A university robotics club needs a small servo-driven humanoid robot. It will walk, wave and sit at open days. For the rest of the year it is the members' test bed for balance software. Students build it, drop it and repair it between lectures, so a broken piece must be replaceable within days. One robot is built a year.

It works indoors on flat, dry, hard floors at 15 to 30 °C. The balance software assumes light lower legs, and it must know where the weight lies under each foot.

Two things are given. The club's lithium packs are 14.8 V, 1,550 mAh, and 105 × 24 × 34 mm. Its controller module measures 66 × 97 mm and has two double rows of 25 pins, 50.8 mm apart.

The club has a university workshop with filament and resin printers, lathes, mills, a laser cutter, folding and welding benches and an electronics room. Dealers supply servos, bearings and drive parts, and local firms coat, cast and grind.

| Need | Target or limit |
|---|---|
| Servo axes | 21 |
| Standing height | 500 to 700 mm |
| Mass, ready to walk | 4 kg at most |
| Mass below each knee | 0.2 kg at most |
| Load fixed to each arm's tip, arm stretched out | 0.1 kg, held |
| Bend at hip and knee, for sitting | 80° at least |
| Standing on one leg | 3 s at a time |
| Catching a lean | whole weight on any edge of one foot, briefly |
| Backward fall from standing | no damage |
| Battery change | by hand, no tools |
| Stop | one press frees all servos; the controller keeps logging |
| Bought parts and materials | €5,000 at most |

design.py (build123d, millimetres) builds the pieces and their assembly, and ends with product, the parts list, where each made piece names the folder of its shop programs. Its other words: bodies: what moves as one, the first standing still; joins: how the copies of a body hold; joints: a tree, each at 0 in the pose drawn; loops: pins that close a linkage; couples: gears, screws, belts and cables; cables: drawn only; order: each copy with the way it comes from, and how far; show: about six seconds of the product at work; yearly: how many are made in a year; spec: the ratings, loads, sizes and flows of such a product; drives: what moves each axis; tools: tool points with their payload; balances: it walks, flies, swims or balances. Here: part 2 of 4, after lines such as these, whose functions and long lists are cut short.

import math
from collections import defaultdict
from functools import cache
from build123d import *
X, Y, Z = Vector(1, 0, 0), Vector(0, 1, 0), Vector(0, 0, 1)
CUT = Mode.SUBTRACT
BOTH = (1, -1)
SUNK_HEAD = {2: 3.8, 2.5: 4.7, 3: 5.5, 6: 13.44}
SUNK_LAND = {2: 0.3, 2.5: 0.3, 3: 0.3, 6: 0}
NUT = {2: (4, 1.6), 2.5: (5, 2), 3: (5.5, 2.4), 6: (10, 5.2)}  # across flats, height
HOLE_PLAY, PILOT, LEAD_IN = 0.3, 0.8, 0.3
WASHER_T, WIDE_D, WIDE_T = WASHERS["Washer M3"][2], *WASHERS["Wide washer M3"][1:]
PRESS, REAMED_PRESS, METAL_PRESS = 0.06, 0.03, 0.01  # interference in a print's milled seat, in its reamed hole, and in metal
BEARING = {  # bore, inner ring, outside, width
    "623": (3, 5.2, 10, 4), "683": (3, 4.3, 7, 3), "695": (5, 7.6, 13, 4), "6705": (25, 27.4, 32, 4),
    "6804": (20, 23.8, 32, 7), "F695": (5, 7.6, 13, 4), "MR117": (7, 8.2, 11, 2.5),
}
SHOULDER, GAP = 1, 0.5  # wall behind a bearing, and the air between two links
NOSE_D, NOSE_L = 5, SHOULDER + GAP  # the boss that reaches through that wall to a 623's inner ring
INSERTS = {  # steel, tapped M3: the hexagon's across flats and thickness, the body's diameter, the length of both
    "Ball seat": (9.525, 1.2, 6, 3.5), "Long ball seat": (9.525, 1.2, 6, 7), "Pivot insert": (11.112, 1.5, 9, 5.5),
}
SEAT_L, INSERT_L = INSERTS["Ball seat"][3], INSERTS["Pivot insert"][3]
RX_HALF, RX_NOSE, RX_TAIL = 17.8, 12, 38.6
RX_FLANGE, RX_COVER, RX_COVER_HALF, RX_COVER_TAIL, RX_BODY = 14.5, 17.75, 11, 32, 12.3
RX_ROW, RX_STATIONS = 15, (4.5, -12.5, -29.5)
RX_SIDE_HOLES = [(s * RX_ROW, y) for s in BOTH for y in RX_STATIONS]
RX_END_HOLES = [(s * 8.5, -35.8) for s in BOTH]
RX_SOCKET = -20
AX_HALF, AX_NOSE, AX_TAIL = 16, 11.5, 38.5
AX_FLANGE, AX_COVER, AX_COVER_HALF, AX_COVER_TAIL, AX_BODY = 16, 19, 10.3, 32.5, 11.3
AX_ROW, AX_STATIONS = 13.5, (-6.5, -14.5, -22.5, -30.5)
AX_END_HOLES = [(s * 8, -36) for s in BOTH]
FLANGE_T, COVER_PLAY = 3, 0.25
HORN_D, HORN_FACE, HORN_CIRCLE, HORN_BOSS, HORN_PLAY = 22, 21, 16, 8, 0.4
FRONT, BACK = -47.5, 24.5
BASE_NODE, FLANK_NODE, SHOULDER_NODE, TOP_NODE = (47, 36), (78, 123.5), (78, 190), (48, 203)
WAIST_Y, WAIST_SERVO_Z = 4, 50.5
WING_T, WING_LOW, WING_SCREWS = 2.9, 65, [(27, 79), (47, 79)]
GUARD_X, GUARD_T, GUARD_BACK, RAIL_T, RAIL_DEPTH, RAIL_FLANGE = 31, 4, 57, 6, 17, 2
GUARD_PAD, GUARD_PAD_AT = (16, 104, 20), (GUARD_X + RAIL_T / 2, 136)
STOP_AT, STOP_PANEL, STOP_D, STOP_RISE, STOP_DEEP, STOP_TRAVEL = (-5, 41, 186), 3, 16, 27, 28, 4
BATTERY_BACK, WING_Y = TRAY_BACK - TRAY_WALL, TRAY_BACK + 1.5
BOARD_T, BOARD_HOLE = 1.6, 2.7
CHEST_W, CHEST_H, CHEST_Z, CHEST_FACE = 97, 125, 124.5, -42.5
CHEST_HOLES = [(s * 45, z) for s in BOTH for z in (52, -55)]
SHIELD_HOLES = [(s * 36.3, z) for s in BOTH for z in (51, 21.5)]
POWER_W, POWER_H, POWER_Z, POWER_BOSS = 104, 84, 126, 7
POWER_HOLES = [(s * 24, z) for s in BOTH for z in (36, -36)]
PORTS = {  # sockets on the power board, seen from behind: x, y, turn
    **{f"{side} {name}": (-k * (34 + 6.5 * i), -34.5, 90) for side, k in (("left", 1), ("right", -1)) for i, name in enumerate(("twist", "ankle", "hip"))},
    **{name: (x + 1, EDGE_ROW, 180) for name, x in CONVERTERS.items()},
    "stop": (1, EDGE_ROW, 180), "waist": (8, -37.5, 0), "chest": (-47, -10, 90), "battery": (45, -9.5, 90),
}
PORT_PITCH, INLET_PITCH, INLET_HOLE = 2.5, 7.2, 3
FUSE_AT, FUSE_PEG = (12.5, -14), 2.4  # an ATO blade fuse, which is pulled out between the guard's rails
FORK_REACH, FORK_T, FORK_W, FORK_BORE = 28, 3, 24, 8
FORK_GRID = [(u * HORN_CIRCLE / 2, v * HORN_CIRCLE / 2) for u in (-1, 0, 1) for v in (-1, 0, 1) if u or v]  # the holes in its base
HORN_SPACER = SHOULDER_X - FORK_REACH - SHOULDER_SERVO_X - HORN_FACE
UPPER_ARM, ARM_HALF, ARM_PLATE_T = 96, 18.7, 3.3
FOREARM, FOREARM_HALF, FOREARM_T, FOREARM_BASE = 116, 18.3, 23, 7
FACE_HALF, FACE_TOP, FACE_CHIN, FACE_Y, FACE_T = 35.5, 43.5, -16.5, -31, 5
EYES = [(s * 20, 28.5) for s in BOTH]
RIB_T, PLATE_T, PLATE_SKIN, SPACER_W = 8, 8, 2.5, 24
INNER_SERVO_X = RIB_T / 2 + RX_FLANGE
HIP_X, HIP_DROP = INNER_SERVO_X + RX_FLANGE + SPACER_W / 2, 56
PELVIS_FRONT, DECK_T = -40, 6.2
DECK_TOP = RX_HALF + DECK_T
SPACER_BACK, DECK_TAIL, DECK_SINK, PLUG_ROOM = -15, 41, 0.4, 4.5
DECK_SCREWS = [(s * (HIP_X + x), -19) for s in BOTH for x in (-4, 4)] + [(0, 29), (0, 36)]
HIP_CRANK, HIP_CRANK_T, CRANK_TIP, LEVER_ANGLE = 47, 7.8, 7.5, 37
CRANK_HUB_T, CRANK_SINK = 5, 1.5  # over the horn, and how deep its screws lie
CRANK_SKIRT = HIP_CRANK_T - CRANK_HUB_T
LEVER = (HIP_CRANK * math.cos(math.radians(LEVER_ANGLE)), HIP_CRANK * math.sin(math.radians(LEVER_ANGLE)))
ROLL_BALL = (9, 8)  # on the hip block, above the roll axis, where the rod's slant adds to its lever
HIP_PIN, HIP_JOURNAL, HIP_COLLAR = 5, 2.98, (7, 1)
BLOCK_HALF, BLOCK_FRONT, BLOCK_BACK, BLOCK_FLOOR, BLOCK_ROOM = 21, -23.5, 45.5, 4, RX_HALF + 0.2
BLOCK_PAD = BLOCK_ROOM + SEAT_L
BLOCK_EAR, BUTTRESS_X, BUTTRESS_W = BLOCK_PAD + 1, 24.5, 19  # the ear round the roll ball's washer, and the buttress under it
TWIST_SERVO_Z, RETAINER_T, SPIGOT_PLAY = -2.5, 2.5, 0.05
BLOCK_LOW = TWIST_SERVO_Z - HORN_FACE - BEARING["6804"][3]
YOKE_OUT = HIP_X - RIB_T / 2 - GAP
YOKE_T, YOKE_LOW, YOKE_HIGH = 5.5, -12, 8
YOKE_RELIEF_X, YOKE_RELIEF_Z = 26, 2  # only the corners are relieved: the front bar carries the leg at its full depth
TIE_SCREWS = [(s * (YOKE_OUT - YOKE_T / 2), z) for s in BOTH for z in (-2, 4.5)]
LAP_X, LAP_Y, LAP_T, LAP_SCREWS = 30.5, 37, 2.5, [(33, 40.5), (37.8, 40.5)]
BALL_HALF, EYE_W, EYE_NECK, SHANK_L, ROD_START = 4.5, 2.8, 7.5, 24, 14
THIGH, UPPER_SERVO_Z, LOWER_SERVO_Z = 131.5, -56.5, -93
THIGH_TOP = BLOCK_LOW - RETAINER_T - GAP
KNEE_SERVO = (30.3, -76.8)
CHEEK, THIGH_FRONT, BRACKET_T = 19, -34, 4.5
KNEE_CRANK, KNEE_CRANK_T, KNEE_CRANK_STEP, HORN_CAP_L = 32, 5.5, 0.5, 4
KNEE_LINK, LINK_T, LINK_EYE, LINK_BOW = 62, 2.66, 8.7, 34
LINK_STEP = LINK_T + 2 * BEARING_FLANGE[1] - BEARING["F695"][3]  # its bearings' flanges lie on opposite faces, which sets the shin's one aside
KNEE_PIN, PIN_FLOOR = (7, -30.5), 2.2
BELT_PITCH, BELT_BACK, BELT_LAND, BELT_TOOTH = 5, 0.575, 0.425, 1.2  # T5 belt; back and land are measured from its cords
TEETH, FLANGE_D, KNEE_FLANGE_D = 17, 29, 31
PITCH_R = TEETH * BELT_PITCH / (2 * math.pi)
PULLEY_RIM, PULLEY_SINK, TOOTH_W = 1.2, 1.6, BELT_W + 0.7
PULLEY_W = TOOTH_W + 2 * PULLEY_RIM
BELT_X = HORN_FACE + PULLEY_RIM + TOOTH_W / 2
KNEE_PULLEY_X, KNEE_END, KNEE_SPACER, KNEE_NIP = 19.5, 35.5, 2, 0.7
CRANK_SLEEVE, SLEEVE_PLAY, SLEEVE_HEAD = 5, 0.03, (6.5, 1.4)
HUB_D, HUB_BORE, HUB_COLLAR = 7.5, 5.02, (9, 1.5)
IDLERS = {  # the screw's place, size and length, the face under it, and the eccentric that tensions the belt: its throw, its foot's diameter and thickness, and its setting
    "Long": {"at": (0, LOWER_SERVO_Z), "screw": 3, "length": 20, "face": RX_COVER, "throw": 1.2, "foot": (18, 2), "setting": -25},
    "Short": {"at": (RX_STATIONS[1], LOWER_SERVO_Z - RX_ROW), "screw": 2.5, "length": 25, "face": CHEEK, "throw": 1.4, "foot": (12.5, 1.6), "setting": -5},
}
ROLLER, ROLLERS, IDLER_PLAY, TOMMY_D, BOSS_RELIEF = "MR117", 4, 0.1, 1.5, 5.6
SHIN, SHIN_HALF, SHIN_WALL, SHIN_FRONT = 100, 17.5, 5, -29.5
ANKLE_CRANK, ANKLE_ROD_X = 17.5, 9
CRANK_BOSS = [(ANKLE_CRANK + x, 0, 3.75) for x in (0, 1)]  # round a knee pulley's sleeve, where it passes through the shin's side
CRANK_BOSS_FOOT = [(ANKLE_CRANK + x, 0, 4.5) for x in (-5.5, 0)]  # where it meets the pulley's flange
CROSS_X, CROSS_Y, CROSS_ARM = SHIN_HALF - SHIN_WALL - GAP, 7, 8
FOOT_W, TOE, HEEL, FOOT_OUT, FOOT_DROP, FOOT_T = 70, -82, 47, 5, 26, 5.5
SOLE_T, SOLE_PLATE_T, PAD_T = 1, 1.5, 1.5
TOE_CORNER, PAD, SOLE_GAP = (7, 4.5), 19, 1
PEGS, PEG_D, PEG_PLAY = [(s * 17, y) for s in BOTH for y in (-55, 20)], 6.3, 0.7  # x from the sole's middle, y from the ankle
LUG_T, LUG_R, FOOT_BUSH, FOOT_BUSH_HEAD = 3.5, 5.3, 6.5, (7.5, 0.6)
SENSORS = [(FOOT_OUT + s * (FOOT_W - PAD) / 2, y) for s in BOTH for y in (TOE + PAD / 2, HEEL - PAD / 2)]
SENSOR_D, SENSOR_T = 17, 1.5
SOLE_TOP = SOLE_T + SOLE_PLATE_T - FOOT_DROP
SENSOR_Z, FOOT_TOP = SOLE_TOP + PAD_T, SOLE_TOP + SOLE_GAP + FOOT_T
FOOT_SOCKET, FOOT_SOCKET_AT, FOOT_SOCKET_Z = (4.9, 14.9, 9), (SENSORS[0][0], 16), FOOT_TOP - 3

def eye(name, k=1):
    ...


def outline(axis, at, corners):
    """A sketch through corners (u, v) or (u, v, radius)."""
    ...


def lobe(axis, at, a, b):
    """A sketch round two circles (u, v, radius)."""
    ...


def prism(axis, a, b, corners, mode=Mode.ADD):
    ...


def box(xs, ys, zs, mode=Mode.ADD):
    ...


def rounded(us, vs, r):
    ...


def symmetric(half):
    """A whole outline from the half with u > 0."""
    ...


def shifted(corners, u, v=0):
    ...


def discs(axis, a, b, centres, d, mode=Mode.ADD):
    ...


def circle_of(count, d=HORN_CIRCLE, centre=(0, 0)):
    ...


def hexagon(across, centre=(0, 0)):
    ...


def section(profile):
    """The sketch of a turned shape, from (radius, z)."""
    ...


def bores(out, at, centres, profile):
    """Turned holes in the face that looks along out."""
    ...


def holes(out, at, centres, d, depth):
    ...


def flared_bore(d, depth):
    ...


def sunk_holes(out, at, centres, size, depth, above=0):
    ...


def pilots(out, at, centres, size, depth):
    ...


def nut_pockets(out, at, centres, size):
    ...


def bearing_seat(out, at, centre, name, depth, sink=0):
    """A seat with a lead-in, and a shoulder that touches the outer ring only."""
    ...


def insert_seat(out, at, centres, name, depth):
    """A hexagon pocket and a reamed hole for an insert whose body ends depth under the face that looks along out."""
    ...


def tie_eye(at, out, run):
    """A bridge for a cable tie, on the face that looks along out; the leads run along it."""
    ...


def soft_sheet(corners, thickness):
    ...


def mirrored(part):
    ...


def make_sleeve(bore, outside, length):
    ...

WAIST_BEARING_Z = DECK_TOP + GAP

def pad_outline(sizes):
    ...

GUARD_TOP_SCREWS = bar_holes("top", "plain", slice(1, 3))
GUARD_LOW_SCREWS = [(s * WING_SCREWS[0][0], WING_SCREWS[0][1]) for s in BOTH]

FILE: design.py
def make_back_guard():
    """Two padded T rails that the robot falls and lies on, over the power board. They stand on the top bar and on the wings of the rear corners.
    The shelf carries the stop button, well inside the pads, and the main fuse lies open between the rails."""
    with BuildPart() as guard:
        wing, top, shelf, inside = WING_Y + WING_T, TOP_NODE[1] + 5, STOP_AT[2], GUARD_BACK - RAIL_DEPTH
        low, high = WING_LOW, POWER_Z - POWER_H / 2 - 1
        upper, lower = [GUARD_PAD_AT[1] + s * GUARD_PAD[1] / 2 for s in BOTH]
        rail = [(wing, low), (GUARD_BACK - 20, low, 14), (GUARD_BACK, lower - 1), (GUARD_BACK, upper + 1), (BACK + GUARD_T + 4, top, 3), (BACK, top), (BACK, top - 10),
                (inside + 2, shelf - 2, 14), (inside, GUARD_PAD_AT[1], 60), (inside + 1, low + 13, 14), (wing + 8, low + 13), (wing + GUARD_T, high), (wing, high)]
        for s in BOTH:
            prism(X, s * GUARD_X, s * (GUARD_X + RAIL_T), rail)
            prism(Y, GUARD_BACK - RAIL_FLANGE, GUARD_BACK, shifted(pad_outline(GUARD_PAD), s * GUARD_PAD_AT[0], GUARD_PAD_AT[1]))
            prism(Y, BACK, BACK + GUARD_T, rounded((s * 22, s * (GUARD_X + 2)), (top - 10, top), 1.5))
            prism(Y, wing, wing + GUARD_T, rounded((s * 22.5, s * (GUARD_X + 2)), (low, high), 1.5))
        (x, y, _), bar = STOP_AT, eye("guard")[0]
        prism(Z, shelf - STOP_PANEL - 1.5, shelf, [(-GUARD_X, y + 1), (x - 8, y - 13, 6), (x + 8, y - 13, 6), (x + 22, y + 3), (GUARD_X, y + 3), (GUARD_X, GUARD_BACK), (-GUARD_X, GUARD_BACK)])
        box((-GUARD_X, GUARD_X), (GUARD_BACK - RAIL_FLANGE, GUARD_BACK), (shelf - 10, shelf))
        box((-GUARD_X, GUARD_X), (bar.Y, bar.Y + GUARD_T), (bar.Z - 4, bar.Z + 4))
        holes(Z, shelf, [(x, y)], STOP_D + 0.2, STOP_PANEL)
        holes(Z, shelf - STOP_PANEL, [(x, y)], STOP_D + 5, 1.5)
        sunk_holes(Y, BACK + GUARD_T, GUARD_TOP_SCREWS, 2.5, GUARD_T)
        sunk_holes(Y, wing + GUARD_T, GUARD_LOW_SCREWS, 2.5, GUARD_T)
        for s in BOTH:
            tie_eye(*eye("guard", s))
            tie_eye(*eye("rail", s))
    return guard.part


def bare_board(width, height, screws):
    with BuildPart() as board:
        with BuildSketch():
            Rectangle(width, height)
            with Locations(*screws):
                Circle(BOARD_HOLE / 2, mode=CUT)
        extrude(amount=BOARD_T)
    return board.part


def make_chest_board():
    return bare_board(CHEST_W, CHEST_H, CHEST_HOLES + SHIELD_HOLES)


def make_power_board():
    with BuildPart() as board:
        add(bare_board(POWER_W, POWER_H, POWER_HOLES))
        x, y, _ = PORTS["battery"]
        discs(Z, 0, BOARD_T, [(x, y + s * INLET_PITCH / 2) for s in BOTH], INLET_HOLE, CUT)
        discs(Z, 0, BOARD_T, [FUSE_AT], FUSE_PEG, CUT)
    return board.part


# ---------------------------------------------------------------- arms and head

def make_fork():
    """The servo's axis is z, and the base lies toward +y."""
    with BuildPart() as fork:
        outer, base = HORN_FACE + FORK_T, FORK_REACH - FORK_T
        half = [(0, FORK_REACH), (outer - 4.5, FORK_REACH), (outer, FORK_REACH - 4.5), (outer, -12), (HORN_FACE, -12), (HORN_FACE, base - 2.5), (HORN_FACE - 2.5, base)]
        prism(X, -FORK_W / 2, FORK_W / 2, [(y, z) for z, y in symmetric(half[1:])])
        prism(Z, -outer, outer, symmetric([(FORK_W / 2, FORK_REACH), (FORK_W / 2, 9), (10, -11, 9.5)]), Mode.INTERSECT)
        for s in BOTH:  # lead-ins for the servo
            prism(X, -FORK_W / 2, FORK_W / 2, [(-12, s * HORN_FACE), (-9.5, s * HORN_FACE), (-12, s * (HORN_FACE + 1.2))], CUT)
        discs(Z, -outer, outer, [(0, 0)], FORK_BORE, CUT)
        discs(Z, -outer, outer, [(-8, 17), (8, 17)], 2, CUT)
        box((-4.5, 4.5), (20, 23.5), (-outer, outer), CUT)
        for s in BOTH:
            sunk_holes(Z * s, s * outer, circle_of(4), 2, FORK_T)
        sunk_holes(-Y, base, FORK_GRID, 2, FORK_T)
        holes(-Y, base, [(0, 0)], FORK_BORE, FORK_T)
    return fork.part


BUSH_L = HORN_FACE + FORK_T + 0.1 - AX_COVER
BUSH_PROFILE = [(FORK_BORE / 2 - 0.45, 0), (FORK_BORE / 2 - 0.15, 0.3), (FORK_BORE / 2 - 0.15, BUSH_L), (5.25, BUSH_L), (5.25, BUSH_L + 1)]
BUSH_BORE = 3.2


def make_turned(profile, bore):
    with BuildPart() as piece:
        revolve(section([(bore / 2, profile[0][1]), *profile, (bore / 2, profile[-1][1])]), Axis.Z)
    return piece.part


def make_pivot_bush():
    return make_turned(BUSH_PROFILE, BUSH_BORE)


def make_horn_spacer():
    with BuildPart() as spacer:
        discs(Z, 0, HORN_SPACER, [(0, 0)], HORN_D)
        discs(Z, 0, HORN_SPACER, circle_of(4), 2 + HOLE_PLAY, CUT)
        discs(Z, 0, HORN_SPACER, [(0, 0)], FORK_BORE, CUT)
    return spacer.part


ARM_FACE_SCREWS = [(s * AX_ROW, y) for s in BOTH for y in AX_STATIONS[2:]] + AX_END_HOLES
ARM_LIP_SCREWS = [(-AX_ROW, -UPPER_ARM - y) for y in AX_STATIONS[2:]]


def make_arm_plate():
    with BuildPart() as plate:
        face, notch, end = -AX_FLANGE - ARM_PLATE_T, AX_COVER_HALF + COVER_PLAY, -80.5
        prism(Y, face, -AX_FLANGE, symmetric([(notch, -AX_COVER_TAIL - COVER_PLAY, 1), (notch, -19, 1), (ARM_HALF, -19, 1.5), (ARM_HALF, end, 1), (notch, end, 1), (notch, -64, 2)]))
        prism(Y, face, -AX_FLANGE, rounded((-11, 11), (-54, -44.5), 2.5), CUT)
        chamfer(plate.faces().sort_by(Axis.Y)[0].edges(), 0.7)
        for s in BOTH:
            prism(X, s * AX_FLANGE, s * ARM_HALF, [(-AX_HALF, -48), (-notch, -58), (-notch, end + 1), (-AX_HALF, end + 1)])
            sunk_holes(X * s, s * ARM_HALF, ARM_LIP_SCREWS, 2, ARM_HALF - AX_FLANGE)
        sunk_holes(-Y, face, ARM_FACE_SCREWS, 2, ARM_PLATE_T)
    return plate.part


def make_forearm():
    """An open frame; its straight side, +x, faces the body."""
    with BuildPart() as forearm:
        half, base = FOREARM_T / 2, -FORK_REACH - FOREARM_BASE
        prism(Y, -half, half, [(-FOREARM_HALF, -FORK_REACH), (FOREARM_HALF, -FORK_REACH), (FOREARM_HALF, -FOREARM, 1), (9, -FOREARM, 1), (-FOREARM_HALF, -63, 2)])
        prism(Y, -half, half, [(-12, base, 1), (12, base, 1), (12, -106, 1), (-12, -61.5, 2)], CUT)
        chamfer(forearm.faces().filter_by(Axis.Y).edges(), 0.8)
        prism(X, 11, FOREARM_HALF, rounded((-5, 5), (-100, -41), 3), CUT)
        prism(X, -FOREARM_HALF, 11, rounded((-6, 6), (-96, -69), 1.5), CUT)
        holes(Z, -FORK_REACH, FORK_GRID, 2 + HOLE_PLAY, FOREARM_BASE)
        nut_pockets(-Z, base, FORK_GRID, 2)
    return forearm.part


def make_face():
    with BuildPart() as face:
        prism(Y, FACE_Y, FACE_Y + FACE_T, symmetric([(FACE_HALF, FACE_TOP, 1.5), (FACE_HALF, -1.5, 3), (27, FACE_CHIN, 2)]))
        chamfer(face.faces().sort_by(Axis.Y)[0].edges(), 0.6)
        sunk_holes(-Y, FACE_Y + 0.5, EYES, 6, FACE_T, above=0.5)
        holes(-Y, FACE_Y, EYES, 15.5, 0.4)
        prism(Y, FACE_Y + 2, FACE_Y + FACE_T, symmetric([(FACE_HALF - 4, 16, 3), (FACE_HALF - 4, -0.5, 3), (24.5, FACE_CHIN + 4, 3)]), CUT)  # pocket
    return face.part


CARRIER_SCREWS = [(-AX_ROW, -y) for y in AX_STATIONS[2:]]
EYE_NUT_Y = FACE_Y + FACE_T + 2


def make_head_carrier():
    with BuildPart() as carrier:
        top = AX_TAIL
        prism(Y, FACE_Y + FACE_T, -AX_HALF - 0.2, rounded((-28, 28), (17, top), 3))
        for s in BOTH:
            box((s * AX_FLANGE, s * (AX_FLANGE + ARM_PLATE_T)), (-AX_HALF - 0.2, -AX_COVER_HALF - COVER_PLAY), (18, 35))
            sunk_holes(X * s, s * (AX_FLANGE + ARM_PLATE_T), CARRIER_SCREWS, 2, ARM_PLATE_T)
        for x, z in EYES:
            flat = NUT[6][0] / 2 + 0.1
            prism(Y, EYE_NUT_Y, EYE_NUT_Y + NUT[6][1] + 0.2, [(x - flat, top), (x - flat, z - 3), (x, z - 6), (x + flat, z - 3), (x + flat, top)], CUT)
        holes(-Y, FACE_Y + FACE_T, EYES, 6 + HOLE_PLAY, 9)
        prism(Y, FACE_Y + FACE_T, -AX_HALF, rounded((-12, 12), (20, top - 3), 3), CUT)
    return carrier.part


# ---------------------------------------------------------------- pelvis and hips

PELVIS_HOLES = [(y, x) for x, y in RX_SIDE_HOLES + RX_END_HOLES]
FRONT_HOLES = [(y, z) for y, z in PELVIS_HOLES if y <= RX_STATIONS[2]]
REAR_HOLES = [hole for hole in PELVIS_HOLES if hole not in FRONT_HOLES]
PELVIS_OUTLINE = [(PELVIS_FRONT, 13.5), (PELVIS_FRONT + 4.5, RX_HALF), (14.5, RX_HALF), (14.5, -20), (7.5, -HIP_DROP - 3), (4, -HIP_DROP - 7.5, 3),
                  (-4, -HIP_DROP - 7.5, 3), (-8.5, -HIP_DROP - 1), (-33, -19.5), (PELVIS_FRONT, -13)]


def pelvis_cover_pocket(a, b, back=RX_COVER_HALF + COVER_PLAY):
    half = RX_COVER_HALF + COVER_PLAY
    prism(X, a, b, rounded((-RX_COVER_TAIL - COVER_PLAY, back), (-half, half), 2), CUT)


def make_centre_rib():
    with BuildPart() as rib:
        prism(X, -RIB_T / 2, RIB_T / 2, PELVIS_OUTLINE)
        prism(X, -RIB_T / 2, RIB_T / 2, [(14.5, RX_HALF), (DECK_TAIL, RX_HALF), (DECK_TAIL, 4, 3), (14.5, -16)])  # horn under the deck's tail
        pelvis_cover_pocket(-RIB_T / 2, RIB_T / 2)
        sunk_holes(-X, GAP - RIB_T / 2, FRONT_HOLES, 2.5, RIB_T, above=GAP)
        holes(X, RIB_T / 2, REAR_HOLES, 2.5 + HOLE_PLAY, RIB_T)
        holes(X, RIB_T / 2, [(0, -HIP_DROP)], HIP_PIN - REAMED_PRESS, RIB_T)
        bores(X, RIB_T / 2, [(0, -HIP_DROP)], [(0, 0), (HIP_PIN / 2 + LEAD_IN, 0), (0, -HIP_PIN / 2 - LEAD_IN)])
        pilots(Z, RX_HALF, DECK_SCREWS[4:], 3, 9.5)
        for s in BOTH:
            tie_eye(*eye("rib", s))
    return rib.part


HIP_PIN_HALF = RIB_T / 2 + NOSE_L
HIP_PIN_END = HIP_PIN_HALF + BEARING["623"][3] + GAP


def hip_pin_end(collar):
    """Its outline from one end to the rib's face."""
    journal, body, (wide, thick) = HIP_JOURNAL / 2, HIP_PIN / 2, HIP_COLLAR
    profile = [(journal - LEAD_IN, HIP_PIN_END), (journal, HIP_PIN_END - LEAD_IN), (journal, HIP_PIN_HALF), (body - LEAD_IN, HIP_PIN_HALF), (body, HIP_PIN_HALF - LEAD_IN)]
    return profile + ([(body, RIB_T / 2 + thick), (wide / 2, RIB_T / 2 + thick), (wide / 2, RIB_T / 2)] if collar else []) + [(body, RIB_T / 2)]


def make_hip_pin():
    """Pressed into the rib up to its collar; each leg's inner bearing slides onto a journal."""
    with BuildPart() as pin:
        revolve(section([(0, HIP_PIN_END), *hip_pin_end(True), *[(r, -z) for r, z in reversed(hip_pin_end(False))], (0, -HIP_PIN_END)]), Axis.Z)
    return pin.part


def insert_profile(name):
    """What is turned of an insert: (radius, z) from its free end to its hexagon."""
    _, flange, d, length = INSERTS[name]
    nose = [(NOSE_D / 2 - LEAD_IN, 0), (NOSE_D / 2, LEAD_IN), (NOSE_D / 2, NOSE_L)] if name == "Pivot insert" else []
    start = NOSE_L if nose else 0
    return nose + [(d / 2 - LEAD_IN, start), (d / 2, start + LEAD_IN), (d / 2, start + length - flange)]


def insert_length(name):
    return insert_profile(name)[-1][1] + INSERTS[name][1]


def steel_insert(name):
    profile = insert_profile(name)
    with BuildPart() as insert:
        revolve(section([(0, 0), *profile, (0, profile[-1][1])]), Axis.Z)
        prism(Z, profile[-1][1], insert_length(name), hexagon(INSERTS[name][0]))
        discs(Z, 0, insert_length(name), [(0, 0)], 3, CUT)
    return insert.part


def make_ball_seat():
    return steel_insert("Ball seat")


def make_long_ball_seat():
    return steel_insert("Long ball seat")


def make_pivot_insert():
    return steel_insert("Pivot insert")


@cache
def make_left_side_plate():
    with BuildPart() as plate:
        prism(X, 0, PLATE_T, PELVIS_OUTLINE)
        chamfer(plate.faces().sort_by(Axis.X)[-1].edges(), 0.4)
        pelvis_cover_pocket(0, PLATE_T - PLATE_SKIN)
        prism(X, 0, PLATE_T - PLATE_SKIN, [(-25, -20, 3), (8.5, -20, 3), (3.5, -47, 3), (-9, -47, 3)], CUT)  # pocket
        sunk_holes(X, PLATE_T, PELVIS_HOLES, 2.5, PLATE_T)
        bearing_seat(-X, 0, (0, -HIP_DROP), "623", PLATE_T, sink=SHOULDER)
    return plate.part


def make_right_side_plate():
    return mirrored(make_left_side_plate())


def make_pelvis_spacer():
    with BuildPart() as spacer:
        half = SPACER_W / 2
        prism(X, -half, half, [(PELVIS_FRONT, 13.5), (PELVIS_FRONT + 4.5, RX_HALF), (SPACER_BACK, RX_HALF), (SPACER_BACK, -RX_HALF), (PELVIS_FRONT + 4.5, -RX_HALF), (PELVIS_FRONT, -13.5)])
        for s in BOTH:
            box((s * half, s * (half - RX_COVER + RX_FLANGE - COVER_PLAY)), (-RX_COVER_TAIL - COVER_PLAY, 0), (-COVER_EDGE, COVER_EDGE), CUT)
            pilots(X * s, s * half, FRONT_HOLES, 2.5, 8.5)
        prism(Y, -32, SPACER_BACK, rounded((-6, 6), (-12, 6), 2), CUT)  # pocket
        pilots(Z, RX_HALF, [(x - HIP_X, y) for x, y in DECK_SCREWS[:2]], 3, 9.5)
    return spacer.part


def make_deck():
    with BuildPart() as deck:
        prism(Z, RX_HALF, DECK_TOP, symmetric([(6, DECK_TAIL, 3), (20, 22), (34, 8, 4), (34, -10, 2), (60, -10, 3), (60, -25, 6)]))
        seat, face = (BEARING["6705"][0] + PRESS) / 2, WAIST_SERVO_Z - HORN_FACE
        revolve(outline(Y, WAIST_Y, [(0, DECK_TOP), (seat + 1, DECK_TOP), (seat + 1, WAIST_BEARING_Z), (seat, WAIST_BEARING_Z), (seat, face - LEAD_IN), (seat - LEAD_IN, face), (0, face)]), Axis((0, WAIST_Y, 0), Z))
        holes(Z, face, [(0, WAIST_Y)], HORN_BOSS + 0.2, 1.6)
        sunk_holes(-Z, RX_HALF + DECK_SINK, circle_of(8, centre=(0, WAIST_Y)), 2, face - RX_HALF, above=DECK_SINK)
        sunk_holes(Z, DECK_TOP, DECK_SCREWS, 3, DECK_T)
        for s in BOTH:  # room for the wires of the pitch servos' plugs
            near, far = s * (INNER_SERVO_X - 7), s * (INNER_SERVO_X + 7)
            prism(X, near, far, [(RX_SOCKET - 3, RX_HALF), (RX_SOCKET - 3, RX_HALF + PLUG_ROOM), (RX_SOCKET + 9, RX_HALF + PLUG_ROOM), (RX_SOCKET + 16, RX_HALF)], CUT)
    return deck.part


def make_hip_crank():
    """It lies on the horn at z = 0 and points along +x. The blade is thicker than the hub, and forks round the horn, which centres it; its ball stands on the horn's side."""
    with BuildPart() as crank:
        half = [(-11.5, 8.4, 8), (7, 15.3, 10), (28, CRANK_TIP, 20), (HIP_CRANK + CRANK_TIP, CRANK_TIP, 5)]
        prism(Z, -CRANK_SKIRT, CRANK_HUB_T, half + [(x, -y, radius) for x, y, radius in reversed(half)])
        bores(-Z, -CRANK_SKIRT, [(0, 0)], flared_bore(HORN_D + HORN_PLAY, CRANK_SKIRT))
        box((-HORN_D, 1), (-HORN_D, HORN_D), (-CRANK_SKIRT, 0), CUT)
        holes(Z, CRANK_HUB_T, [(0, 0)], HORN_BOSS + 0.2, CRANK_HUB_T)
        sunk_holes(Z, CRANK_HUB_T - CRANK_SINK, circle_of(8), 2, CRANK_HUB_T, above=CRANK_SINK)
        holes(-Z, -CRANK_SKIRT, [(HIP_CRANK, 0)], WIDE_D + 0.2, WIDE_T)
        insert_seat(Z, CRANK_HUB_T, [(HIP_CRANK, 0)], "Long ball seat", HIP_CRANK_T - WIDE_T)
    return crank.part


BLOCK_BED = TWIST_SERVO_Z - RX_FLANGE
TAIL_SCREWS = [(s * RX_ROW, -RX_STATIONS[2]) for s in BOTH]
RING_SCREWS = [(s * RX_ROW, -RX_STATIONS[1]) for s in BOTH]
NOSE_SCREWS = [(s * 11.5, -16) for s in BOTH]

def make_hip_block():
    """It holds the twist servo, and under its horn the bearing that carries the leg."""
    with BuildPart() as block:
        half, (y, z), top = RX_COVER_HALF + COVER_PLAY, ROLL_BALL, 9
        prism(Y, BLOCK_FRONT, BLOCK_BACK, symmetric([(7, 7.5), (BLOCK_HALF - 2, 2), (BLOCK_HALF, 0), (BLOCK_HALF, BLOCK_LOW + 3), (BLOCK_HALF - 3, BLOCK_LOW)]))
        prism(Z, BLOCK_LOW, top, symmetric([(BLOCK_HALF - 3, BLOCK_BACK), (BLOCK_HALF, BLOCK_BACK - 3), (BLOCK_HALF, BLOCK_FRONT + 9, 6), (BLOCK_HALF - 9, BLOCK_FRONT, 6)]), Mode.INTERSECT)
        prism(X, -BLOCK_HALF, BLOCK_HALF, [(20, BLOCK_LOW), (25, BLOCK_BED - BLOCK_FLOOR), (BLOCK_BACK, BLOCK_BED - BLOCK_FLOOR), (BLOCK_BACK, BLOCK_LOW)], CUT)
        for s in BOTH:
            prism(X, s * BLOCK_ROOM, s * BLOCK_HALF, [(-4, 0), (y - 6, top), (30, top), (RX_TAIL, 0)])
            prism(Y, y - 7, y + 7, [(s * BLOCK_ROOM, z + 6.3), (s * (BLOCK_PAD - 2), z + 6.3), (s * BLOCK_PAD, z + 4.6), (s * BLOCK_EAR, z + 2), (s * BLOCK_EAR, z), (s * BLOCK_ROOM, z)])
            for way in BOTH:
                prism(X, s * BLOCK_ROOM, s * BLOCK_EAR, [(y + way * 7, top), (y + way * 7, z + 6.3), (y + way * 3.8, z + 6.3)], CUT)
            prism(Y, y + 7 - BUTTRESS_W, y + 7, [(s * BLOCK_ROOM, top), (s * BLOCK_HALF, top), (s * BLOCK_EAR, z), (s * BLOCK_EAR, z - 5.5), (s * BUTTRESS_X, 0), (s * BUTTRESS_X, -4),
                                                 (s * BLOCK_HALF, BLOCK_BED - BLOCK_FLOOR), (s * BLOCK_ROOM, BLOCK_BED - BLOCK_FLOOR)])
            holes(X * s, s * BLOCK_EAR, [ROLL_BALL], WIDE_D + 0.2, BLOCK_EAR - BLOCK_PAD)
        box((-BLOCK_ROOM, BLOCK_ROOM), (-RX_NOSE - 0.2, RX_TAIL + 0.2), (BLOCK_BED, top), CUT)
        for s in BOTH:  # lead-ins for the servo
            prism(Y, y + 7, RX_TAIL, [(s * BLOCK_ROOM, top - 0.6), (s * (BLOCK_ROOM + 0.6), top), (s * BLOCK_ROOM, top)], CUT)
        for wall, s in ((-RX_NOSE - 0.2, -1), (RX_TAIL + 0.2, 1)):
            prism(X, -BLOCK_ROOM, BLOCK_ROOM, [(wall, 6.5), (wall + s, 7.5), (wall, 7.5)], CUT)
        prism(Z, BLOCK_BED - BLOCK_FLOOR, BLOCK_BED, rounded((-half, half), (-half, RX_COVER_TAIL + COVER_PLAY), 2), CUT)
        prism(X, -BLOCK_HALF, BLOCK_HALF, rounded((16.5, 31), (BLOCK_BED + 3, 4.5), 1.5), CUT)
        prism(Y, RX_TAIL, BLOCK_BACK, rounded((-11, 11), (BLOCK_BED, -10), 3), CUT)  # window
        bearing_seat(-Z, BLOCK_LOW, (0, 0), "6804", TWIST_SERVO_Z - RX_COVER - BLOCK_LOW)
        for s in BOTH:
            insert_seat(X * -s, s * BLOCK_ROOM, [ROLL_BALL], "Ball seat", SEAT_L)
        insert_seat(Y, -RX_NOSE - 0.2, [(0, 0)], "Pivot insert", -RX_NOSE - 0.2 - BLOCK_FRONT)
        insert_seat(-Y, RX_TAIL + 0.2, [(0, 0)], "Pivot insert", BLOCK_BACK - RX_TAIL - 0.2)
        sunk_holes(-Z, BLOCK_BED - BLOCK_FLOOR, TAIL_SCREWS, 2.5, BLOCK_FLOOR)
        holes(-Z, BLOCK_LOW, RING_SCREWS, 2.5 + HOLE_PLAY, BLOCK_BED - BLOCK_LOW)
        pilots(-Z, BLOCK_LOW, NOSE_SCREWS, 2.5, 9)
    return block.part


def make_bearing_retainer():
    with BuildPart() as retainer:
        half, (_, ring, outside, _) = BLOCK_HALF - 2.5, BEARING["6804"]
        prism(Z, 0, RETAINER_T, symmetric([(half, 19, 4), (half, -13, 3), (11, -21.5, 3)]))
        holes(-Z, 0, [(0, 0)], (ring + outside) / 2, RETAINER_T)
        sunk_holes(-Z, 0, RING_SCREWS + NOSE_SCREWS, 2.5, RETAINER_T)
    return retainer.part


YOKE_FRONT, YOKE_BACK = BLOCK_FRONT - GAP - YOKE_T, BLOCK_BACK + GAP


@cache
def make_left_hip_yoke():
    """Its +x side faces outward."""
    with BuildPart() as yoke:
        inner = YOKE_OUT - YOKE_T
        prism(Z, YOKE_LOW, YOKE_HIGH, symmetric([(YOKE_OUT, YOKE_FRONT, 13), (YOKE_OUT, YOKE_BACK), (inner, YOKE_BACK), (inner, YOKE_FRONT + YOKE_T, 8)]))
        for s in BOTH:
            prism(X, s * YOKE_RELIEF_X, s * YOKE_OUT, [(YOKE_FRONT, YOKE_RELIEF_Z), (-16, YOKE_RELIEF_Z), (-7, YOKE_HIGH), (YOKE_FRONT, YOKE_HIGH)], CUT)
        prism(X, -YOKE_OUT, YOKE_OUT, [(YOKE_FRONT, YOKE_HIGH - 1.5), (YOKE_FRONT + 1.5, YOKE_HIGH), (YOKE_FRONT, YOKE_HIGH)], CUT)  # passes the pitch crank
        insert_seat(-X, inner, [(0, 0)], "Pivot insert", YOKE_T)
        box((-inner, SHOULDER - inner), (-7, 7), (YOKE_LOW, YOKE_HIGH))
        bearing_seat(-X, -YOKE_OUT, (0, 0), "623", YOKE_T + SHOULDER, sink=SHOULDER)
        bearing_seat(-Y, YOKE_FRONT, (0, 0), "623", YOKE_T, sink=GAP)
        pilots(Y, YOKE_BACK, TIE_SCREWS, 2.5, 8)
        box((LAP_X, inner), (LAP_Y, YOKE_BACK), (YOKE_LOW, -3))
        box((LAP_X, YOKE_OUT), (LAP_Y - 0.2, YOKE_BACK), (YOKE_LOW, YOKE_LOW + LAP_T), CUT)
        pilots(-Z, YOKE_LOW + LAP_T, LAP_SCREWS, 2, 6)
    return yoke.part


def make_right_hip_yoke():
    return mirrored(make_left_hip_yoke())


LEVER_FACE, LEVER_T = INNER_SERVO_X + HORN_FACE - CRANK_SKIRT - HIP_X, HIP_CRANK_T


@cache
def make_left_hip_tie():
    """The yoke's back bar, with the lever for the pitch rod; the lever's tip lies in the pitch crank's plane, to pass the roll crank."""
    with BuildPart() as tie:
        back = YOKE_BACK + YOKE_T
        prism(Y, YOKE_BACK, back, rounded((-YOKE_OUT, YOKE_OUT), (YOKE_LOW, YOKE_HIGH), 1))
        prism(Y, YOKE_BACK, back, symmetric([(-LEVER_FACE, 19), (12, 14), (24, YOKE_HIGH)]))
        prism(X, LEVER_FACE, LEVER_FACE + LEVER_T, [(YOKE_BACK, YOKE_HIGH), (back, YOKE_HIGH), (back, 25), (LEVER[0] + 5, LEVER[1] + 5.5), (LEVER[0] - 5.5, LEVER[1] - 5), (YOKE_BACK, 12)])
        discs(X, LEVER_FACE, LEVER_FACE + LEVER_T, [LEVER], 2 * CRANK_TIP)
        prism(X, LEVER_FACE + LEVER_T, -LEVER_FACE, [(YOKE_BACK, 12), (back, 12), (back, 19), (YOKE_BACK - 5, 21), (YOKE_BACK - 7, 18)])
        bearing_seat(Y, back, (0, 0), "623", YOKE_T, sink=GAP)
        sunk_holes(Y, back, TIE_SCREWS, 2.5, YOKE_T)
        box((LAP_X, YOKE_OUT), (LAP_Y, back), (YOKE_LOW, YOKE_LOW + LAP_T))  # laps under the yoke's outer arm
        sunk_holes(-Z, YOKE_LOW, LAP_SCREWS, 2, LAP_T)
        holes(-X, LEVER_FACE, [LEVER], WIDE_D + 0.2, WIDE_T)
        insert_seat(X, LEVER_FACE + LEVER_T, [LEVER], "Long ball seat", LEVER_T - WIDE_T)
    return tie.part


def make_right_hip_tie():
    return mirrored(make_left_hip_tie())


# ---------------------------------------------------------------- thigh

def thigh_row(z, stations=RX_STATIONS):
    return [(y, z) for y in stations]


HEAD_SCREWS = thigh_row(UPPER_SERVO_Z + RX_ROW) + [(KNEE_SERVO[0] + x, KNEE_SERVO[1] - y) for x, y in RX_END_HOLES]
STRIP_SCREWS = thigh_row(UPPER_SERVO_Z - RX_ROW) + thigh_row(LOWER_SERVO_Z + RX_ROW) + [(KNEE_SERVO[0] - RX_ROW, KNEE_SERVO[1] - y) for y in RX_STATIONS[:2]]
KNEE_SCREWS = thigh_row(LOWER_SERVO_Z - RX_ROW, RX_STATIONS[::2])
COVER_EDGE = RX_COVER_HALF + COVER_PLAY


def make_thigh_head():
    """Its spigot slides into the twist bearing, and the horn's screws clamp the inner ring."""
    with BuildPart() as head:
        top, back, face = THIGH_TOP, 43.5, TWIST_SERVO_Z - HORN_FACE
        prism(X, -CHEEK, CHEEK, [(THIGH_FRONT, top, 1.5), (back, top, 1.5), (back, UPPER_SERVO_Z + COVER_EDGE + 0.4, 3), (THIGH_FRONT, UPPER_SERVO_Z + COVER_EDGE + 0.4, 3)])
        box((-RX_FLANGE, RX_FLANGE), (THIGH_FRONT, back), (UPPER_SERVO_Z, top - BRACKET_T), CUT)
        r = (BEARING["6804"][0] - SPIGOT_PLAY) / 2
        revolve(section([(0, top), (r + 1.5, top), (r + 1.5, BLOCK_LOW), (r, BLOCK_LOW), (r, face - LEAD_IN), (r - LEAD_IN, face), (0, face)]), Axis.Z)
        holes(Z, face, [(0, 0)], HORN_BOSS + 0.2, 1.6)
        sunk_holes(-Z, top - BRACKET_T + 1, circle_of(8), 2, face - top + BRACKET_T, above=1)
        prism(Z, top - BRACKET_T, top, rounded((-7.5, 7.5), (THIGH_FRONT + 2.5, RX_SOCKET + 4), 1.5), CUT)  # room for a plug's wires
        prism(Z, top - BRACKET_T, top, rounded((-9, 9), (21, back - 5), 4), CUT)  # window
        for s in BOTH:
            sunk_holes(X * s, s * CHEEK, HEAD_SCREWS, 2.5, CHEEK - RX_FLANGE)
            holes(X * s, s * CHEEK, [(RX_SOCKET - 1, UPPER_SERVO_Z + RX_ROW)], 3.5, CHEEK - RX_FLANGE)
    return head.part


@cache
def make_left_servo_strip():
    with BuildPart() as strip:
        upper, lower, back = UPPER_SERVO_Z - COVER_EDGE, LOWER_SERVO_Z + COVER_EDGE, KNEE_SERVO[0] - COVER_EDGE
        prism(X, RX_FLANGE, CHEEK, [(THIGH_FRONT - 1, upper, 5), (COVER_EDGE, upper, 1), (COVER_EDGE, -60, 2), (back, -60, 2), (back, -103.5, 2), (COVER_EDGE, -103.5, 2), (COVER_EDGE, lower, 1), (THIGH_FRONT - 1, lower, 5)])
        sunk_holes(X, CHEEK, STRIP_SCREWS, 2.5, CHEEK - RX_FLANGE)
    return strip.part


def make_right_servo_strip():
    return mirrored(make_left_servo_strip())


HUB_HALF = SHIN_HALF - BEARING["695"][3]
LUG_HALF = HUB_HALF - KNEE_SPACER
PIN_BORE, POST_TIP = BEARING["695"][0] + 0.1, 7.5


def make_knee_bracket():
    with BuildPart() as bracket:
        top, back = LOWER_SERVO_Z - RX_HALF - 0.2, 12
        edge = LOWER_SERVO_Z - COVER_EDGE
        prism(X, -CHEEK, CHEEK, [(THIGH_FRONT, top - 4, 2), (back, top - 4, 3.9), (back, edge, 2), (THIGH_FRONT, edge, 2)])
        box((-RX_FLANGE, RX_FLANGE), (THIGH_FRONT, back), (top, LOWER_SERVO_Z), CUT)
        y = IDLERS["Short"]["at"][0]
        for s in BOTH:
            prism(X, s * RX_FLANGE, s * CHEEK, [(y - 8, top - 4), (y - 4, top - 5.5), (y + 4, top - 5.5), (y + 8, top - 4)])  # under the eccentric's foot
            prism(X, s * 3.5, s * LUG_HALF, [(-5, top - 4), (10, top - 4), (7.5, -THIGH - 7.5, 7), (-7.5, -THIGH - 7.5, 7), (-7.5, -THIGH + 4)])
            sunk_holes(X * s, s * CHEEK, KNEE_SCREWS, 2.5, CHEEK - RX_FLANGE)
            holes(X * s, s * CHEEK, [IDLERS["Short"]["at"]], 2.5 + HOLE_PLAY, CHEEK - RX_FLANGE)
        holes(X, LUG_HALF, [(0, -THIGH)], HUB_D - REAMED_PRESS, 2 * LUG_HALF)
    return bracket.part


HUB_PROFILE = [(HUB_D / 2 - LEAD_IN, 0), (HUB_D / 2, LEAD_IN), (HUB_D / 2, HUB_HALF + LUG_HALF), (HUB_COLLAR[0] / 2, HUB_HALF + LUG_HALF),
               (HUB_COLLAR[0] / 2, HUB_HALF + LUG_HALF + HUB_COLLAR[1]), (HUB_D / 2, HUB_HALF + LUG_HALF + HUB_COLLAR[1]), (HUB_D / 2, 2 * HUB_HALF)]


def make_knee_hub():
    """Pressed through both lugs; the knee shaft clamps the inner rings against its ends, metal on metal."""
    return make_turned(HUB_PROFILE, HUB_BORE)


def toothed_rim(low):
    """T5 teeth on a rim that begins at z = low."""
    tip = PITCH_R - BELT_LAND
    discs(Z, low, low + TOOTH_W, [(0, 0)], 2 * tip)
    groove = outline(Z, low, [(tip - 1.5, -0.9), (tip + 0.2, -1.65), (tip + 0.2, 1.65), (tip - 1.5, 0.9)])
    extrude([Rot(0, 0, 360 * i / TEETH) * groove for i in range(TEETH)], amount=TOOTH_W, dir=Z, mode=CUT)


def make_drive_pulley():
    with BuildPart() as pulley:
        toothed_rim(PULLEY_RIM)
        discs(Z, 0, PULLEY_RIM, [(0, 0)], FLANGE_D)
        discs(Z, PULLEY_RIM + TOOTH_W, PULLEY_W, [(0, 0)], FLANGE_D)
        bores(-Z, 0, [(0, 0)], flared_bore(HORN_BOSS + 0.2, PULLEY_W - 2))
        sunk_holes(Z, PULLEY_W - PULLEY_SINK, circle_of(8), 2, PULLEY_W, above=PULLEY_SINK)
    return pulley.part


def make_knee_pulley():
    """Its axis is z, measured from the leg's middle, and its crank points along +x. Outside the shin, the crank's boss flares into the flange."""
    with BuildPart() as pulley:
        low = HORN_FACE + PULLEY_RIM
        toothed_rim(low)
        for a, b in ((KNEE_PULLEY_X, low), (low + TOOTH_W, KNEE_END)):
            extrude(lobe(Z, a, (0, 0, KNEE_FLANGE_D / 2), (ANKLE_CRANK, 0, 5)), amount=b - a, dir=Z)
        extrude(lobe(Z, tip := ANKLE_ROD_X + BALL_HALF + WASHER_T, *CRANK_BOSS), amount=SHIN_HALF - tip, dir=Z)
        loft([lobe(Z, SHIN_HALF, *CRANK_BOSS), lobe(Z, KNEE_PULLEY_X, *CRANK_BOSS_FOOT)])
        bearing_seat(Z, KNEE_END, (0, 0), "695", KNEE_END - KNEE_PULLEY_X)
        bearing_seat(-Z, KNEE_PULLEY_X, (0, 0), "695", 5)
        holes(Z, KNEE_END, [(ANKLE_CRANK, 0)], CRANK_SLEEVE, KNEE_END)
        holes(Z, KNEE_END, [(ANKLE_CRANK, 0)], SLEEVE_HEAD[0] + 0.2, SLEEVE_HEAD[1])
    return pulley.part


SLEEVE_L, SLEEVE_BORE, SLEEVE_SINK = KNEE_END - ANKLE_ROD_X - BALL_HALF - WASHER_T, 3.1, SUNK_HEAD[3] + 2 * SUNK_LAND[3]


def headed_profile(d, length, head):
    across, thick = head
    return [(d / 2 - LEAD_IN, 0), (d / 2, LEAD_IN), (d / 2, length - thick), (across / 2, length - thick), (across / 2, length)]


SLEEVE_PROFILE = headed_profile(CRANK_SLEEVE - SLEEVE_PLAY, SLEEVE_L, SLEEVE_HEAD)


def make_crank_sleeve():
    """The ankle rod's crank pin. It slides through both flanges of the knee pulley once the belt is on, and comes out again with the ball's screw."""
    with BuildPart() as sleeve:
        add(make_turned(SLEEVE_PROFILE, SLEEVE_BORE))
        bores(Z, SLEEVE_L, [(0, 0)], [(0, 0), (SLEEVE_SINK / 2, 0), (0, -SLEEVE_SINK / 2)])
    return sleeve.part


def make_knee_crank():
    """It lies on the horn at z = 0 and points along +x; its post holds the pin and reaches the link's bearing."""
    with BuildPart() as crank:
        reach = HORN_FACE - BEARING["695"][3] / 2
        extrude(lobe(Z, 0, (0, 0, 12.5), (KNEE_CRANK, 0, 5.8)), amount=KNEE_CRANK_T, dir=Z)
        revolve(outline(Y, 0, [(KNEE_CRANK + r, z) for r, z in ((PIN_BORE / 2, 0), (5.5, 0), (POST_TIP / 2, -reach), (PIN_BORE / 2, -reach))]), Axis((KNEE_CRANK, 0, 0), Z))
        bores(Z, KNEE_CRANK_T, [(0, 0)], [(15, 0), (2 * KNEE_CRANK, 0), (2 * KNEE_CRANK, -KNEE_CRANK_STEP), (15, -KNEE_CRANK_STEP)])
        holes(Z, KNEE_CRANK_T, [(0, 0)], HORN_BOSS + 0.2, KNEE_CRANK_T)
        sunk_holes(Z, KNEE_CRANK_T, circle_of(8), 2, KNEE_CRANK_T)
        sunk_holes(Z, KNEE_CRANK_T - KNEE_CRANK_STEP, [(KNEE_CRANK, 0)], 3, KNEE_CRANK_T)
    return crank.part


HORN_CAP_PROFILE = [(BEARING["683"][1] / 2, 0), (BEARING["683"][1] / 2, GAP), (HORN_BOSS / 2 - 0.3, GAP), (HORN_BOSS / 2 - 0.3, HORN_CAP_L)]


def make_horn_cap():
    """It fills the crank's bore over the free horn, and its screw clamps the inner ring."""
    return make_turned(HORN_CAP_PROFILE, SLEEVE_BORE)


LINK_OUTLINE = [(-LINK_EYE, 7.8, 8.5), (LINK_BOW, 13.2, 20), (KNEE_LINK + LINK_EYE, 7.6, 8.5), (KNEE_LINK + LINK_EYE, -14, 8.5), (LINK_BOW, 4.9, 10), (-LINK_EYE, -12.8, 8.5)]
LINK_BORE, LINK_MOUTHS = BEARING["F695"][2] - METAL_PRESS, [(0, LINK_T, 1), (KNEE_LINK, 0, -1)]  # each bore's place, the face under its flange, and the way that face looks


def make_knee_link():
    """From the crank at the origin to the shin along +x, bowed toward +y round the knee servo. One flange holds it from each side."""
    with BuildPart() as link:
        prism(Z, 0, LINK_T, LINK_OUTLINE)
        for x, face, s in LINK_MOUTHS:
            bores(Z * s, face, [(x, 0)], flared_bore(LINK_BORE, LINK_T))
    return link.part


SHAFT_D, SHAFT_THREAD = 4.99, 9
SHAFTS = {"Knee shaft": KNEE_END - KNEE_NIP, "Crank pin": HORN_FACE, "Shin pin": SHIN_HALF - PIN_FLOOR / 2 - 0.1}  # half lengths


def ground_shaft(name):
    """Tapped M3 at both ends."""
    with BuildPart() as shaft:
        Cylinder(SHAFT_D / 2, 2 * SHAFTS[name])
        chamfer(shaft.edges().filter_by(GeomType.CIRCLE), LEAD_IN)
        for s in BOTH:
            bores(Z * s, s * SHAFTS[name], [(0, 0)], [(0, 0), (1.5, 0), (1.5, -SHAFT_THREAD), (1.25, -SHAFT_THREAD), (1.25, -SHAFT_THREAD - 2), (0, -SHAFT_THREAD - 2.75)])
    return shaft.part


def make_knee_shaft():
    return ground_shaft("Knee shaft")


def make_crank_pin():
    return ground_shaft("Crank pin")


def make_shin_pin():
    return ground_shaft("Shin pin")


ROLLER_W = ROLLERS * BEARING[ROLLER][3]


def eccentric_profile(idler):
    """From the journal's free end down to the foot."""
    journal, shoulder, (foot, thick) = BEARING[ROLLER][0] / 2 - 0.02, BEARING[ROLLER][1] / 2, idler["foot"]
    seat = ROLLER_W + IDLER_PLAY
    length = BELT_X - ROLLER_W / 2 + seat - idler["face"]
    return [(journal - LEAD_IN, 0), (journal, LEAD_IN), (journal, seat), (shoulder, seat), (shoulder, length - thick), (foot / 2, length - thick), (foot / 2, length)]


def tommy_hole(idler):
    """Its height and depth."""
    _, _, _, (shoulder, low), (_, high), _, _ = eccentric_profile(idler)
    return (low + high) / 2, shoulder + idler["throw"]


def eccentric(idler):
    """The screw's hole lies toward +x; a pin in the cross hole turns it, and the screw locks its wide foot."""
    profile, (height, depth) = eccentric_profile(idler), tommy_hole(idler)
    length, screw = profile[-1][1], [(idler["throw"], 0)]
    with BuildPart() as piece:
        revolve(section([(0, 0), *profile, (0, length)]), Axis.Z)
        discs(Z, 0, length, screw, idler["screw"] + 0.1, CUT)
        discs(X, idler["throw"] - depth, idler["throw"], [(0, height)], TOMMY_D, CUT)
        if idler["face"] == RX_COVER:
            bores(Z, length, screw, [(0, 0), (BOSS_RELIEF / 2, 0), (0, -BOSS_RELIEF / 2)])
    return piece.part


def make_long_eccentric():
    return eccentric(IDLERS["Long"])


def make_short_eccentric():
    return eccentric(IDLERS["Short"])


SPACERS = {  # bore, outside, length
    "Knee spacer": (5.1, 7.5, KNEE_SPACER),
    "Pulley spacer": (5.1, 7.5, KNEE_END - KNEE_PULLEY_X - 2 * BEARING["695"][3]),
}


def make_knee_spacer():
    return make_sleeve(*SPACERS["Knee spacer"])


def make_pulley_spacer():
    return make_sleeve(*SPACERS["Pulley spacer"])


# ---------------------------------------------------------------- shin and foot

def nose_slot(centre, mouth):
    """The flared way in for a boss of the ankle cross: (across, along) from the bearing's axis to the mouth."""
    half = NOSE_D / 2 + 0.2
    return [(centre + u, v) for u, v in symmetric([(half, 0), (half, mouth - 2.5), (half + 1, mouth)])]


def make_shin():
    """From the knee's axis."""
    with BuildPart() as shin:
        inner, ankle, end = SHIN_HALF - SHIN_WALL, -SHIN, -80
        prism(X, -SHIN_HALF, SHIN_HALF, [
            (SHIN_FRONT - 1, 2), (SHIN_FRONT + 3.5, 2), (SHIN_FRONT + 4, -10), (-14, -22, 6), (-3, -18.5, 3), (-9.5, -6), (-9.5, 9.5, 9), (9.5, 9.5, 9), (9.5, -22),
            (13, -30.5, 5), (8.5, -55), (8.5, ankle - 8.5, 8), (-8.5, ankle - 8.5, 8), (-8.5, ankle + 5), (-2.5, ankle + 13, 3), (-9, ankle + 23, 6), (SHIN_FRONT + 2, end)])
        for s in BOTH:
            box((s * (SHIN_HALF - 0.8), s * SHIN_HALF), (SHIN_FRONT - 2, -9.6), (end - 5, 3), CUT)
        fillet(shin.faces().sort_by(Axis.Y)[0].edges().sort_by(SortBy.LENGTH)[-2:], 3.5)
        prism(Z, ankle - 10, 10, symmetric([(inner, 20), (inner, -9), (ANKLE_ROD_X + BALL_HALF + 0.4, -10.5), (ANKLE_ROD_X + BALL_HALF + 0.4, SHIN_FRONT + 4.7, 2)]), CUT)
        prism(X, -SHIN_HALF, SHIN_HALF, [(-16.5, -68, 2), (-12, -68, 2), (-14.3, -28, 2), (-18.8, -28, 2)], CUT)
        box((-inner, inner), (-2, 1), (-78, -50))  # web
        for s in BOTH:
            reach = BEARING["F695"][3] / 2 - s * LINK_STEP
            discs(X, s * inner, s * (reach + 1), [KNEE_PIN], 9.5)
            discs(X, s * (reach + 1), s * reach, [KNEE_PIN], POST_TIP)
            bearing_seat(X * s, s * SHIN_HALF, (0, 0), "695", SHIN_WALL)
            bearing_seat(X * s, s * SHIN_HALF, (0, ankle), "623", SHIN_WALL)
            prism(X, s * inner, s * (inner + SHOULDER), [(y, z) for z, y in nose_slot(ankle, 8.6)], CUT)
        holes(-X, -SHIN_HALF, [KNEE_PIN], PIN_BORE, 2 * SHIN_HALF - PIN_FLOOR)
        sunk_holes(X, SHIN_HALF, [KNEE_PIN], 3, PIN_FLOOR)
        tie_eye(*eye("shin"))
    return shin.part


CROSS_R, CROSS_THREAD = 2, 7
CROSS_ENDS = [(axis * s, reach + NOSE_L) for axis, reach in ((X, CROSS_X), (Y, CROSS_Y)) for s in BOTH]


def cross_outline(grow=0):
    return [c for sx, sy, way in ((1, 1, 1), (-1, 1, -1), (-1, -1, 1), (1, -1, -1))
            for c in [(sx * (CROSS_X + grow), sy * CROSS_ARM / 2), (sx * CROSS_ARM / 2, sy * CROSS_ARM / 2, CROSS_R), (sx * CROSS_ARM / 2, sy * (CROSS_Y + grow))][::way]]


def make_ankle_cross():
    """Each arm ends in a boss that bears on an inner ring."""
    with BuildPart() as cross:
        prism(Z, -CROSS_ARM / 2, CROSS_ARM / 2, cross_outline())
        boss = section([(0, 0), (NOSE_D / 2 - LEAD_IN, 0), (NOSE_D / 2, -LEAD_IN), (NOSE_D / 2, -NOSE_L), (0, -NOSE_L)])
        with Locations(*[Plane(out * reach, z_dir=out) for out, reach in CROSS_ENDS]):
            add(Solid.revolve(boss, 360, Axis.Z))
        discs(Y, -CROSS_Y - NOSE_L, CROSS_Y + NOSE_L, [(0, 0)], 3, CUT)
        for s in BOTH:
            bores(X * s, s * (CROSS_X + NOSE_L), [(0, 0)], [(0, 0), (1.5, 0), (1.5, -CROSS_THREAD), (1.25, -CROSS_THREAD), (1.25, -CROSS_THREAD - 1.5), (0, -CROSS_THREAD - 2.25)])
    return cross.part


SOLE_OUTLINE = symmetric([(FOOT_W / 2, HEEL, 2), (FOOT_W / 2, TOE + TOE_CORNER[1], 3), (FOOT_W / 2 - TOE_CORNER[0], TOE, 3)])
HEEL_PAD_OUTLINE = rounded((-PAD / 2, PAD / 2), (-PAD / 2, PAD / 2), 2)
TOE_PAD_OUTLINE = shifted([(PAD, PAD, 1), (0, PAD, 1), (0, 0, 1), (PAD - TOE_CORNER[0], 0, 3), (PAD, TOE_CORNER[1], 3)], -PAD / 2, -PAD / 2)


TOWER = CROSS_Y + GAP
LUG_IN = ANKLE_ROD_X + BALL_HALF
LUG_OUT = LUG_IN + LUG_T
FOOT_BUSH_PROFILE = headed_profile(FOOT_BUSH, LUG_T, FOOT_BUSH_HEAD)


def make_foot_bush():
    """Pressed into a lug from inside; the screw clamps bush, ball and standoff, steel on steel."""
    with BuildPart() as bush:
        add(make_turned(FOOT_BUSH_PROFILE, SLEEVE_BORE))
        bores(-Z, 0, [(0, 0)], [(0, 0), (SUNK_HEAD[3] / 2, 0), (0, -SUNK_HEAD[3] / 2)])
    return bush.part


@cache
def make_left_foot():
    """From the ankle's centre; its +x side faces outward."""
    with BuildPart() as foot:
        low, heel = FOOT_TOP - FOOT_T, HEEL - 1
        top, wall = FOOT_TOP, SHOULDER + BEARING["623"][3]
        prism(Z, low, top + 5, shifted(symmetric([(FOOT_W / 2, heel), (FOOT_W / 2, TOE + TOE_CORNER[1]), (FOOT_W / 2 - TOE_CORNER[0], TOE)]), FOOT_OUT))
        prism(X, -FOOT_W, FOOT_W, [(TOE + 7, top + 5), (TOE + 7, top), (heel - 20, top), (heel - 18, top + 3), (heel - 12, top + 3), (heel - 11, top + 1.5), (heel, top + 1.5), (heel, top + 5)], CUT)
        for s in BOTH:
            prism(Y, s * TOWER, s * (TOWER + wall), symmetric([(6.8, 6.8, 6.5), (6.8, top)]))
            prism(X, s * LUG_IN, s * LUG_OUT, [(-42, top), *shifted([(-LUG_R - 0.5, -6), (-LUG_R, LUG_R, 5), (LUG_R, LUG_R, 5), (LUG_R, top)], -ANKLE_CRANK)])
            prism(X, s * 4, s * 6.8, [(TOWER + wall, 3), (24, 3), (29, -4), (33, top), (TOWER + wall, top)])
            holes(X * s, s * LUG_OUT, [(-ANKLE_CRANK, 0)], FOOT_BUSH - REAMED_PRESS, LUG_T)
            holes(X * -s, s * LUG_IN, [(-ANKLE_CRANK, 0)], FOOT_BUSH_HEAD[0] + HOLE_PLAY, FOOT_BUSH_HEAD[1])
        prism(X, -6.8, 6.8, [(-TOWER - wall, -8), (-TOWER - wall, top), (-55, top)])
        for s in BOTH:
            bearing_seat(Y * s, s * (TOWER + wall), (0, 0), "623", wall)
            prism(Y, s * TOWER, s * (TOWER + SHOULDER), nose_slot(0, 6.9), CUT)
        prism(X, -5.3, 5.3, [(TOWER + wall, -5.3), (35, -5.3), (35, 5.3), (TOWER + wall, 5.3)], CUT)
        recess, (outer, front), (inner, rear) = (low, SENSOR_Z + SENSOR_T), SENSORS[0], SENSORS[3]
        for x, y in SENSORS:
            box((x - PAD / 2 - GAP, x + PAD / 2 + GAP), (y - PAD / 2 - GAP, y + PAD / 2 + GAP), recess, CUT)
        for y in (front, rear):  # ways for the sensors' leads
            box((inner, outer), (y - 1, y + 1), recess, CUT)
        box((outer - 1.5, outer + 1.5), (front, rear), recess, CUT)
        for xs, ys in (((-26, -19), (-38, 10)), ((19, 36), (-38, 4)), ((-7, 17), (-79, -63)), ((-7, 17), (33, 43)), ((-4, 4), (-42, -15))):  # pockets
            prism(Z, low, low + 3, rounded(xs, ys, 3), CUT)
        bores(-Z, low, shifted(PEGS, FOOT_OUT), flared_bore(PEG_D + PEG_PLAY, FOOT_T))
        (x, y), (wide, long, _) = FOOT_SOCKET_AT, FOOT_SOCKET
        ends = (y - long / 2 - 0.1, y + long / 2 + 0.1)  # the socket stands on a ledge at each side of the leads' way
        box((x - 1.5, x + 1.5), ends, (low, top), CUT)
        box((x - wide / 2 - 0.1, x + wide / 2 + 0.1), ends, (FOOT_SOCKET_Z, top), CUT)
        tie_eye(*eye("foot"))
    return foot.part


def make_right_foot():
    return mirrored(make_left_foot())


def make_sole_plate():
    """Its pegs slide in the foot and take the traction, and their screws and washers keep it on, so the sensors are only pressed."""
    with BuildPart() as plate:
        prism(Z, 0, SOLE_PLATE_T, SOLE_OUTLINE)
        discs(Z, SOLE_PLATE_T, top := SOLE_PLATE_T + FOOT_TOP - SOLE_TOP, PEGS, PEG_D)
        chamfer(plate.edges().group_by(Axis.Z)[-1], LEAD_IN)
        pilots(Z, top, PEGS, 3, top - SOLE_PLATE_T)
    return plate.part


def make_sole():
    return soft_sheet(SOLE_OUTLINE, SOLE_T)


def make_toe_pad():
    return soft_sheet(TOE_PAD_OUTLINE, PAD_T)


def make_heel_pad():
    return soft_sheet(HEEL_PAD_OUTLINE, PAD_T)
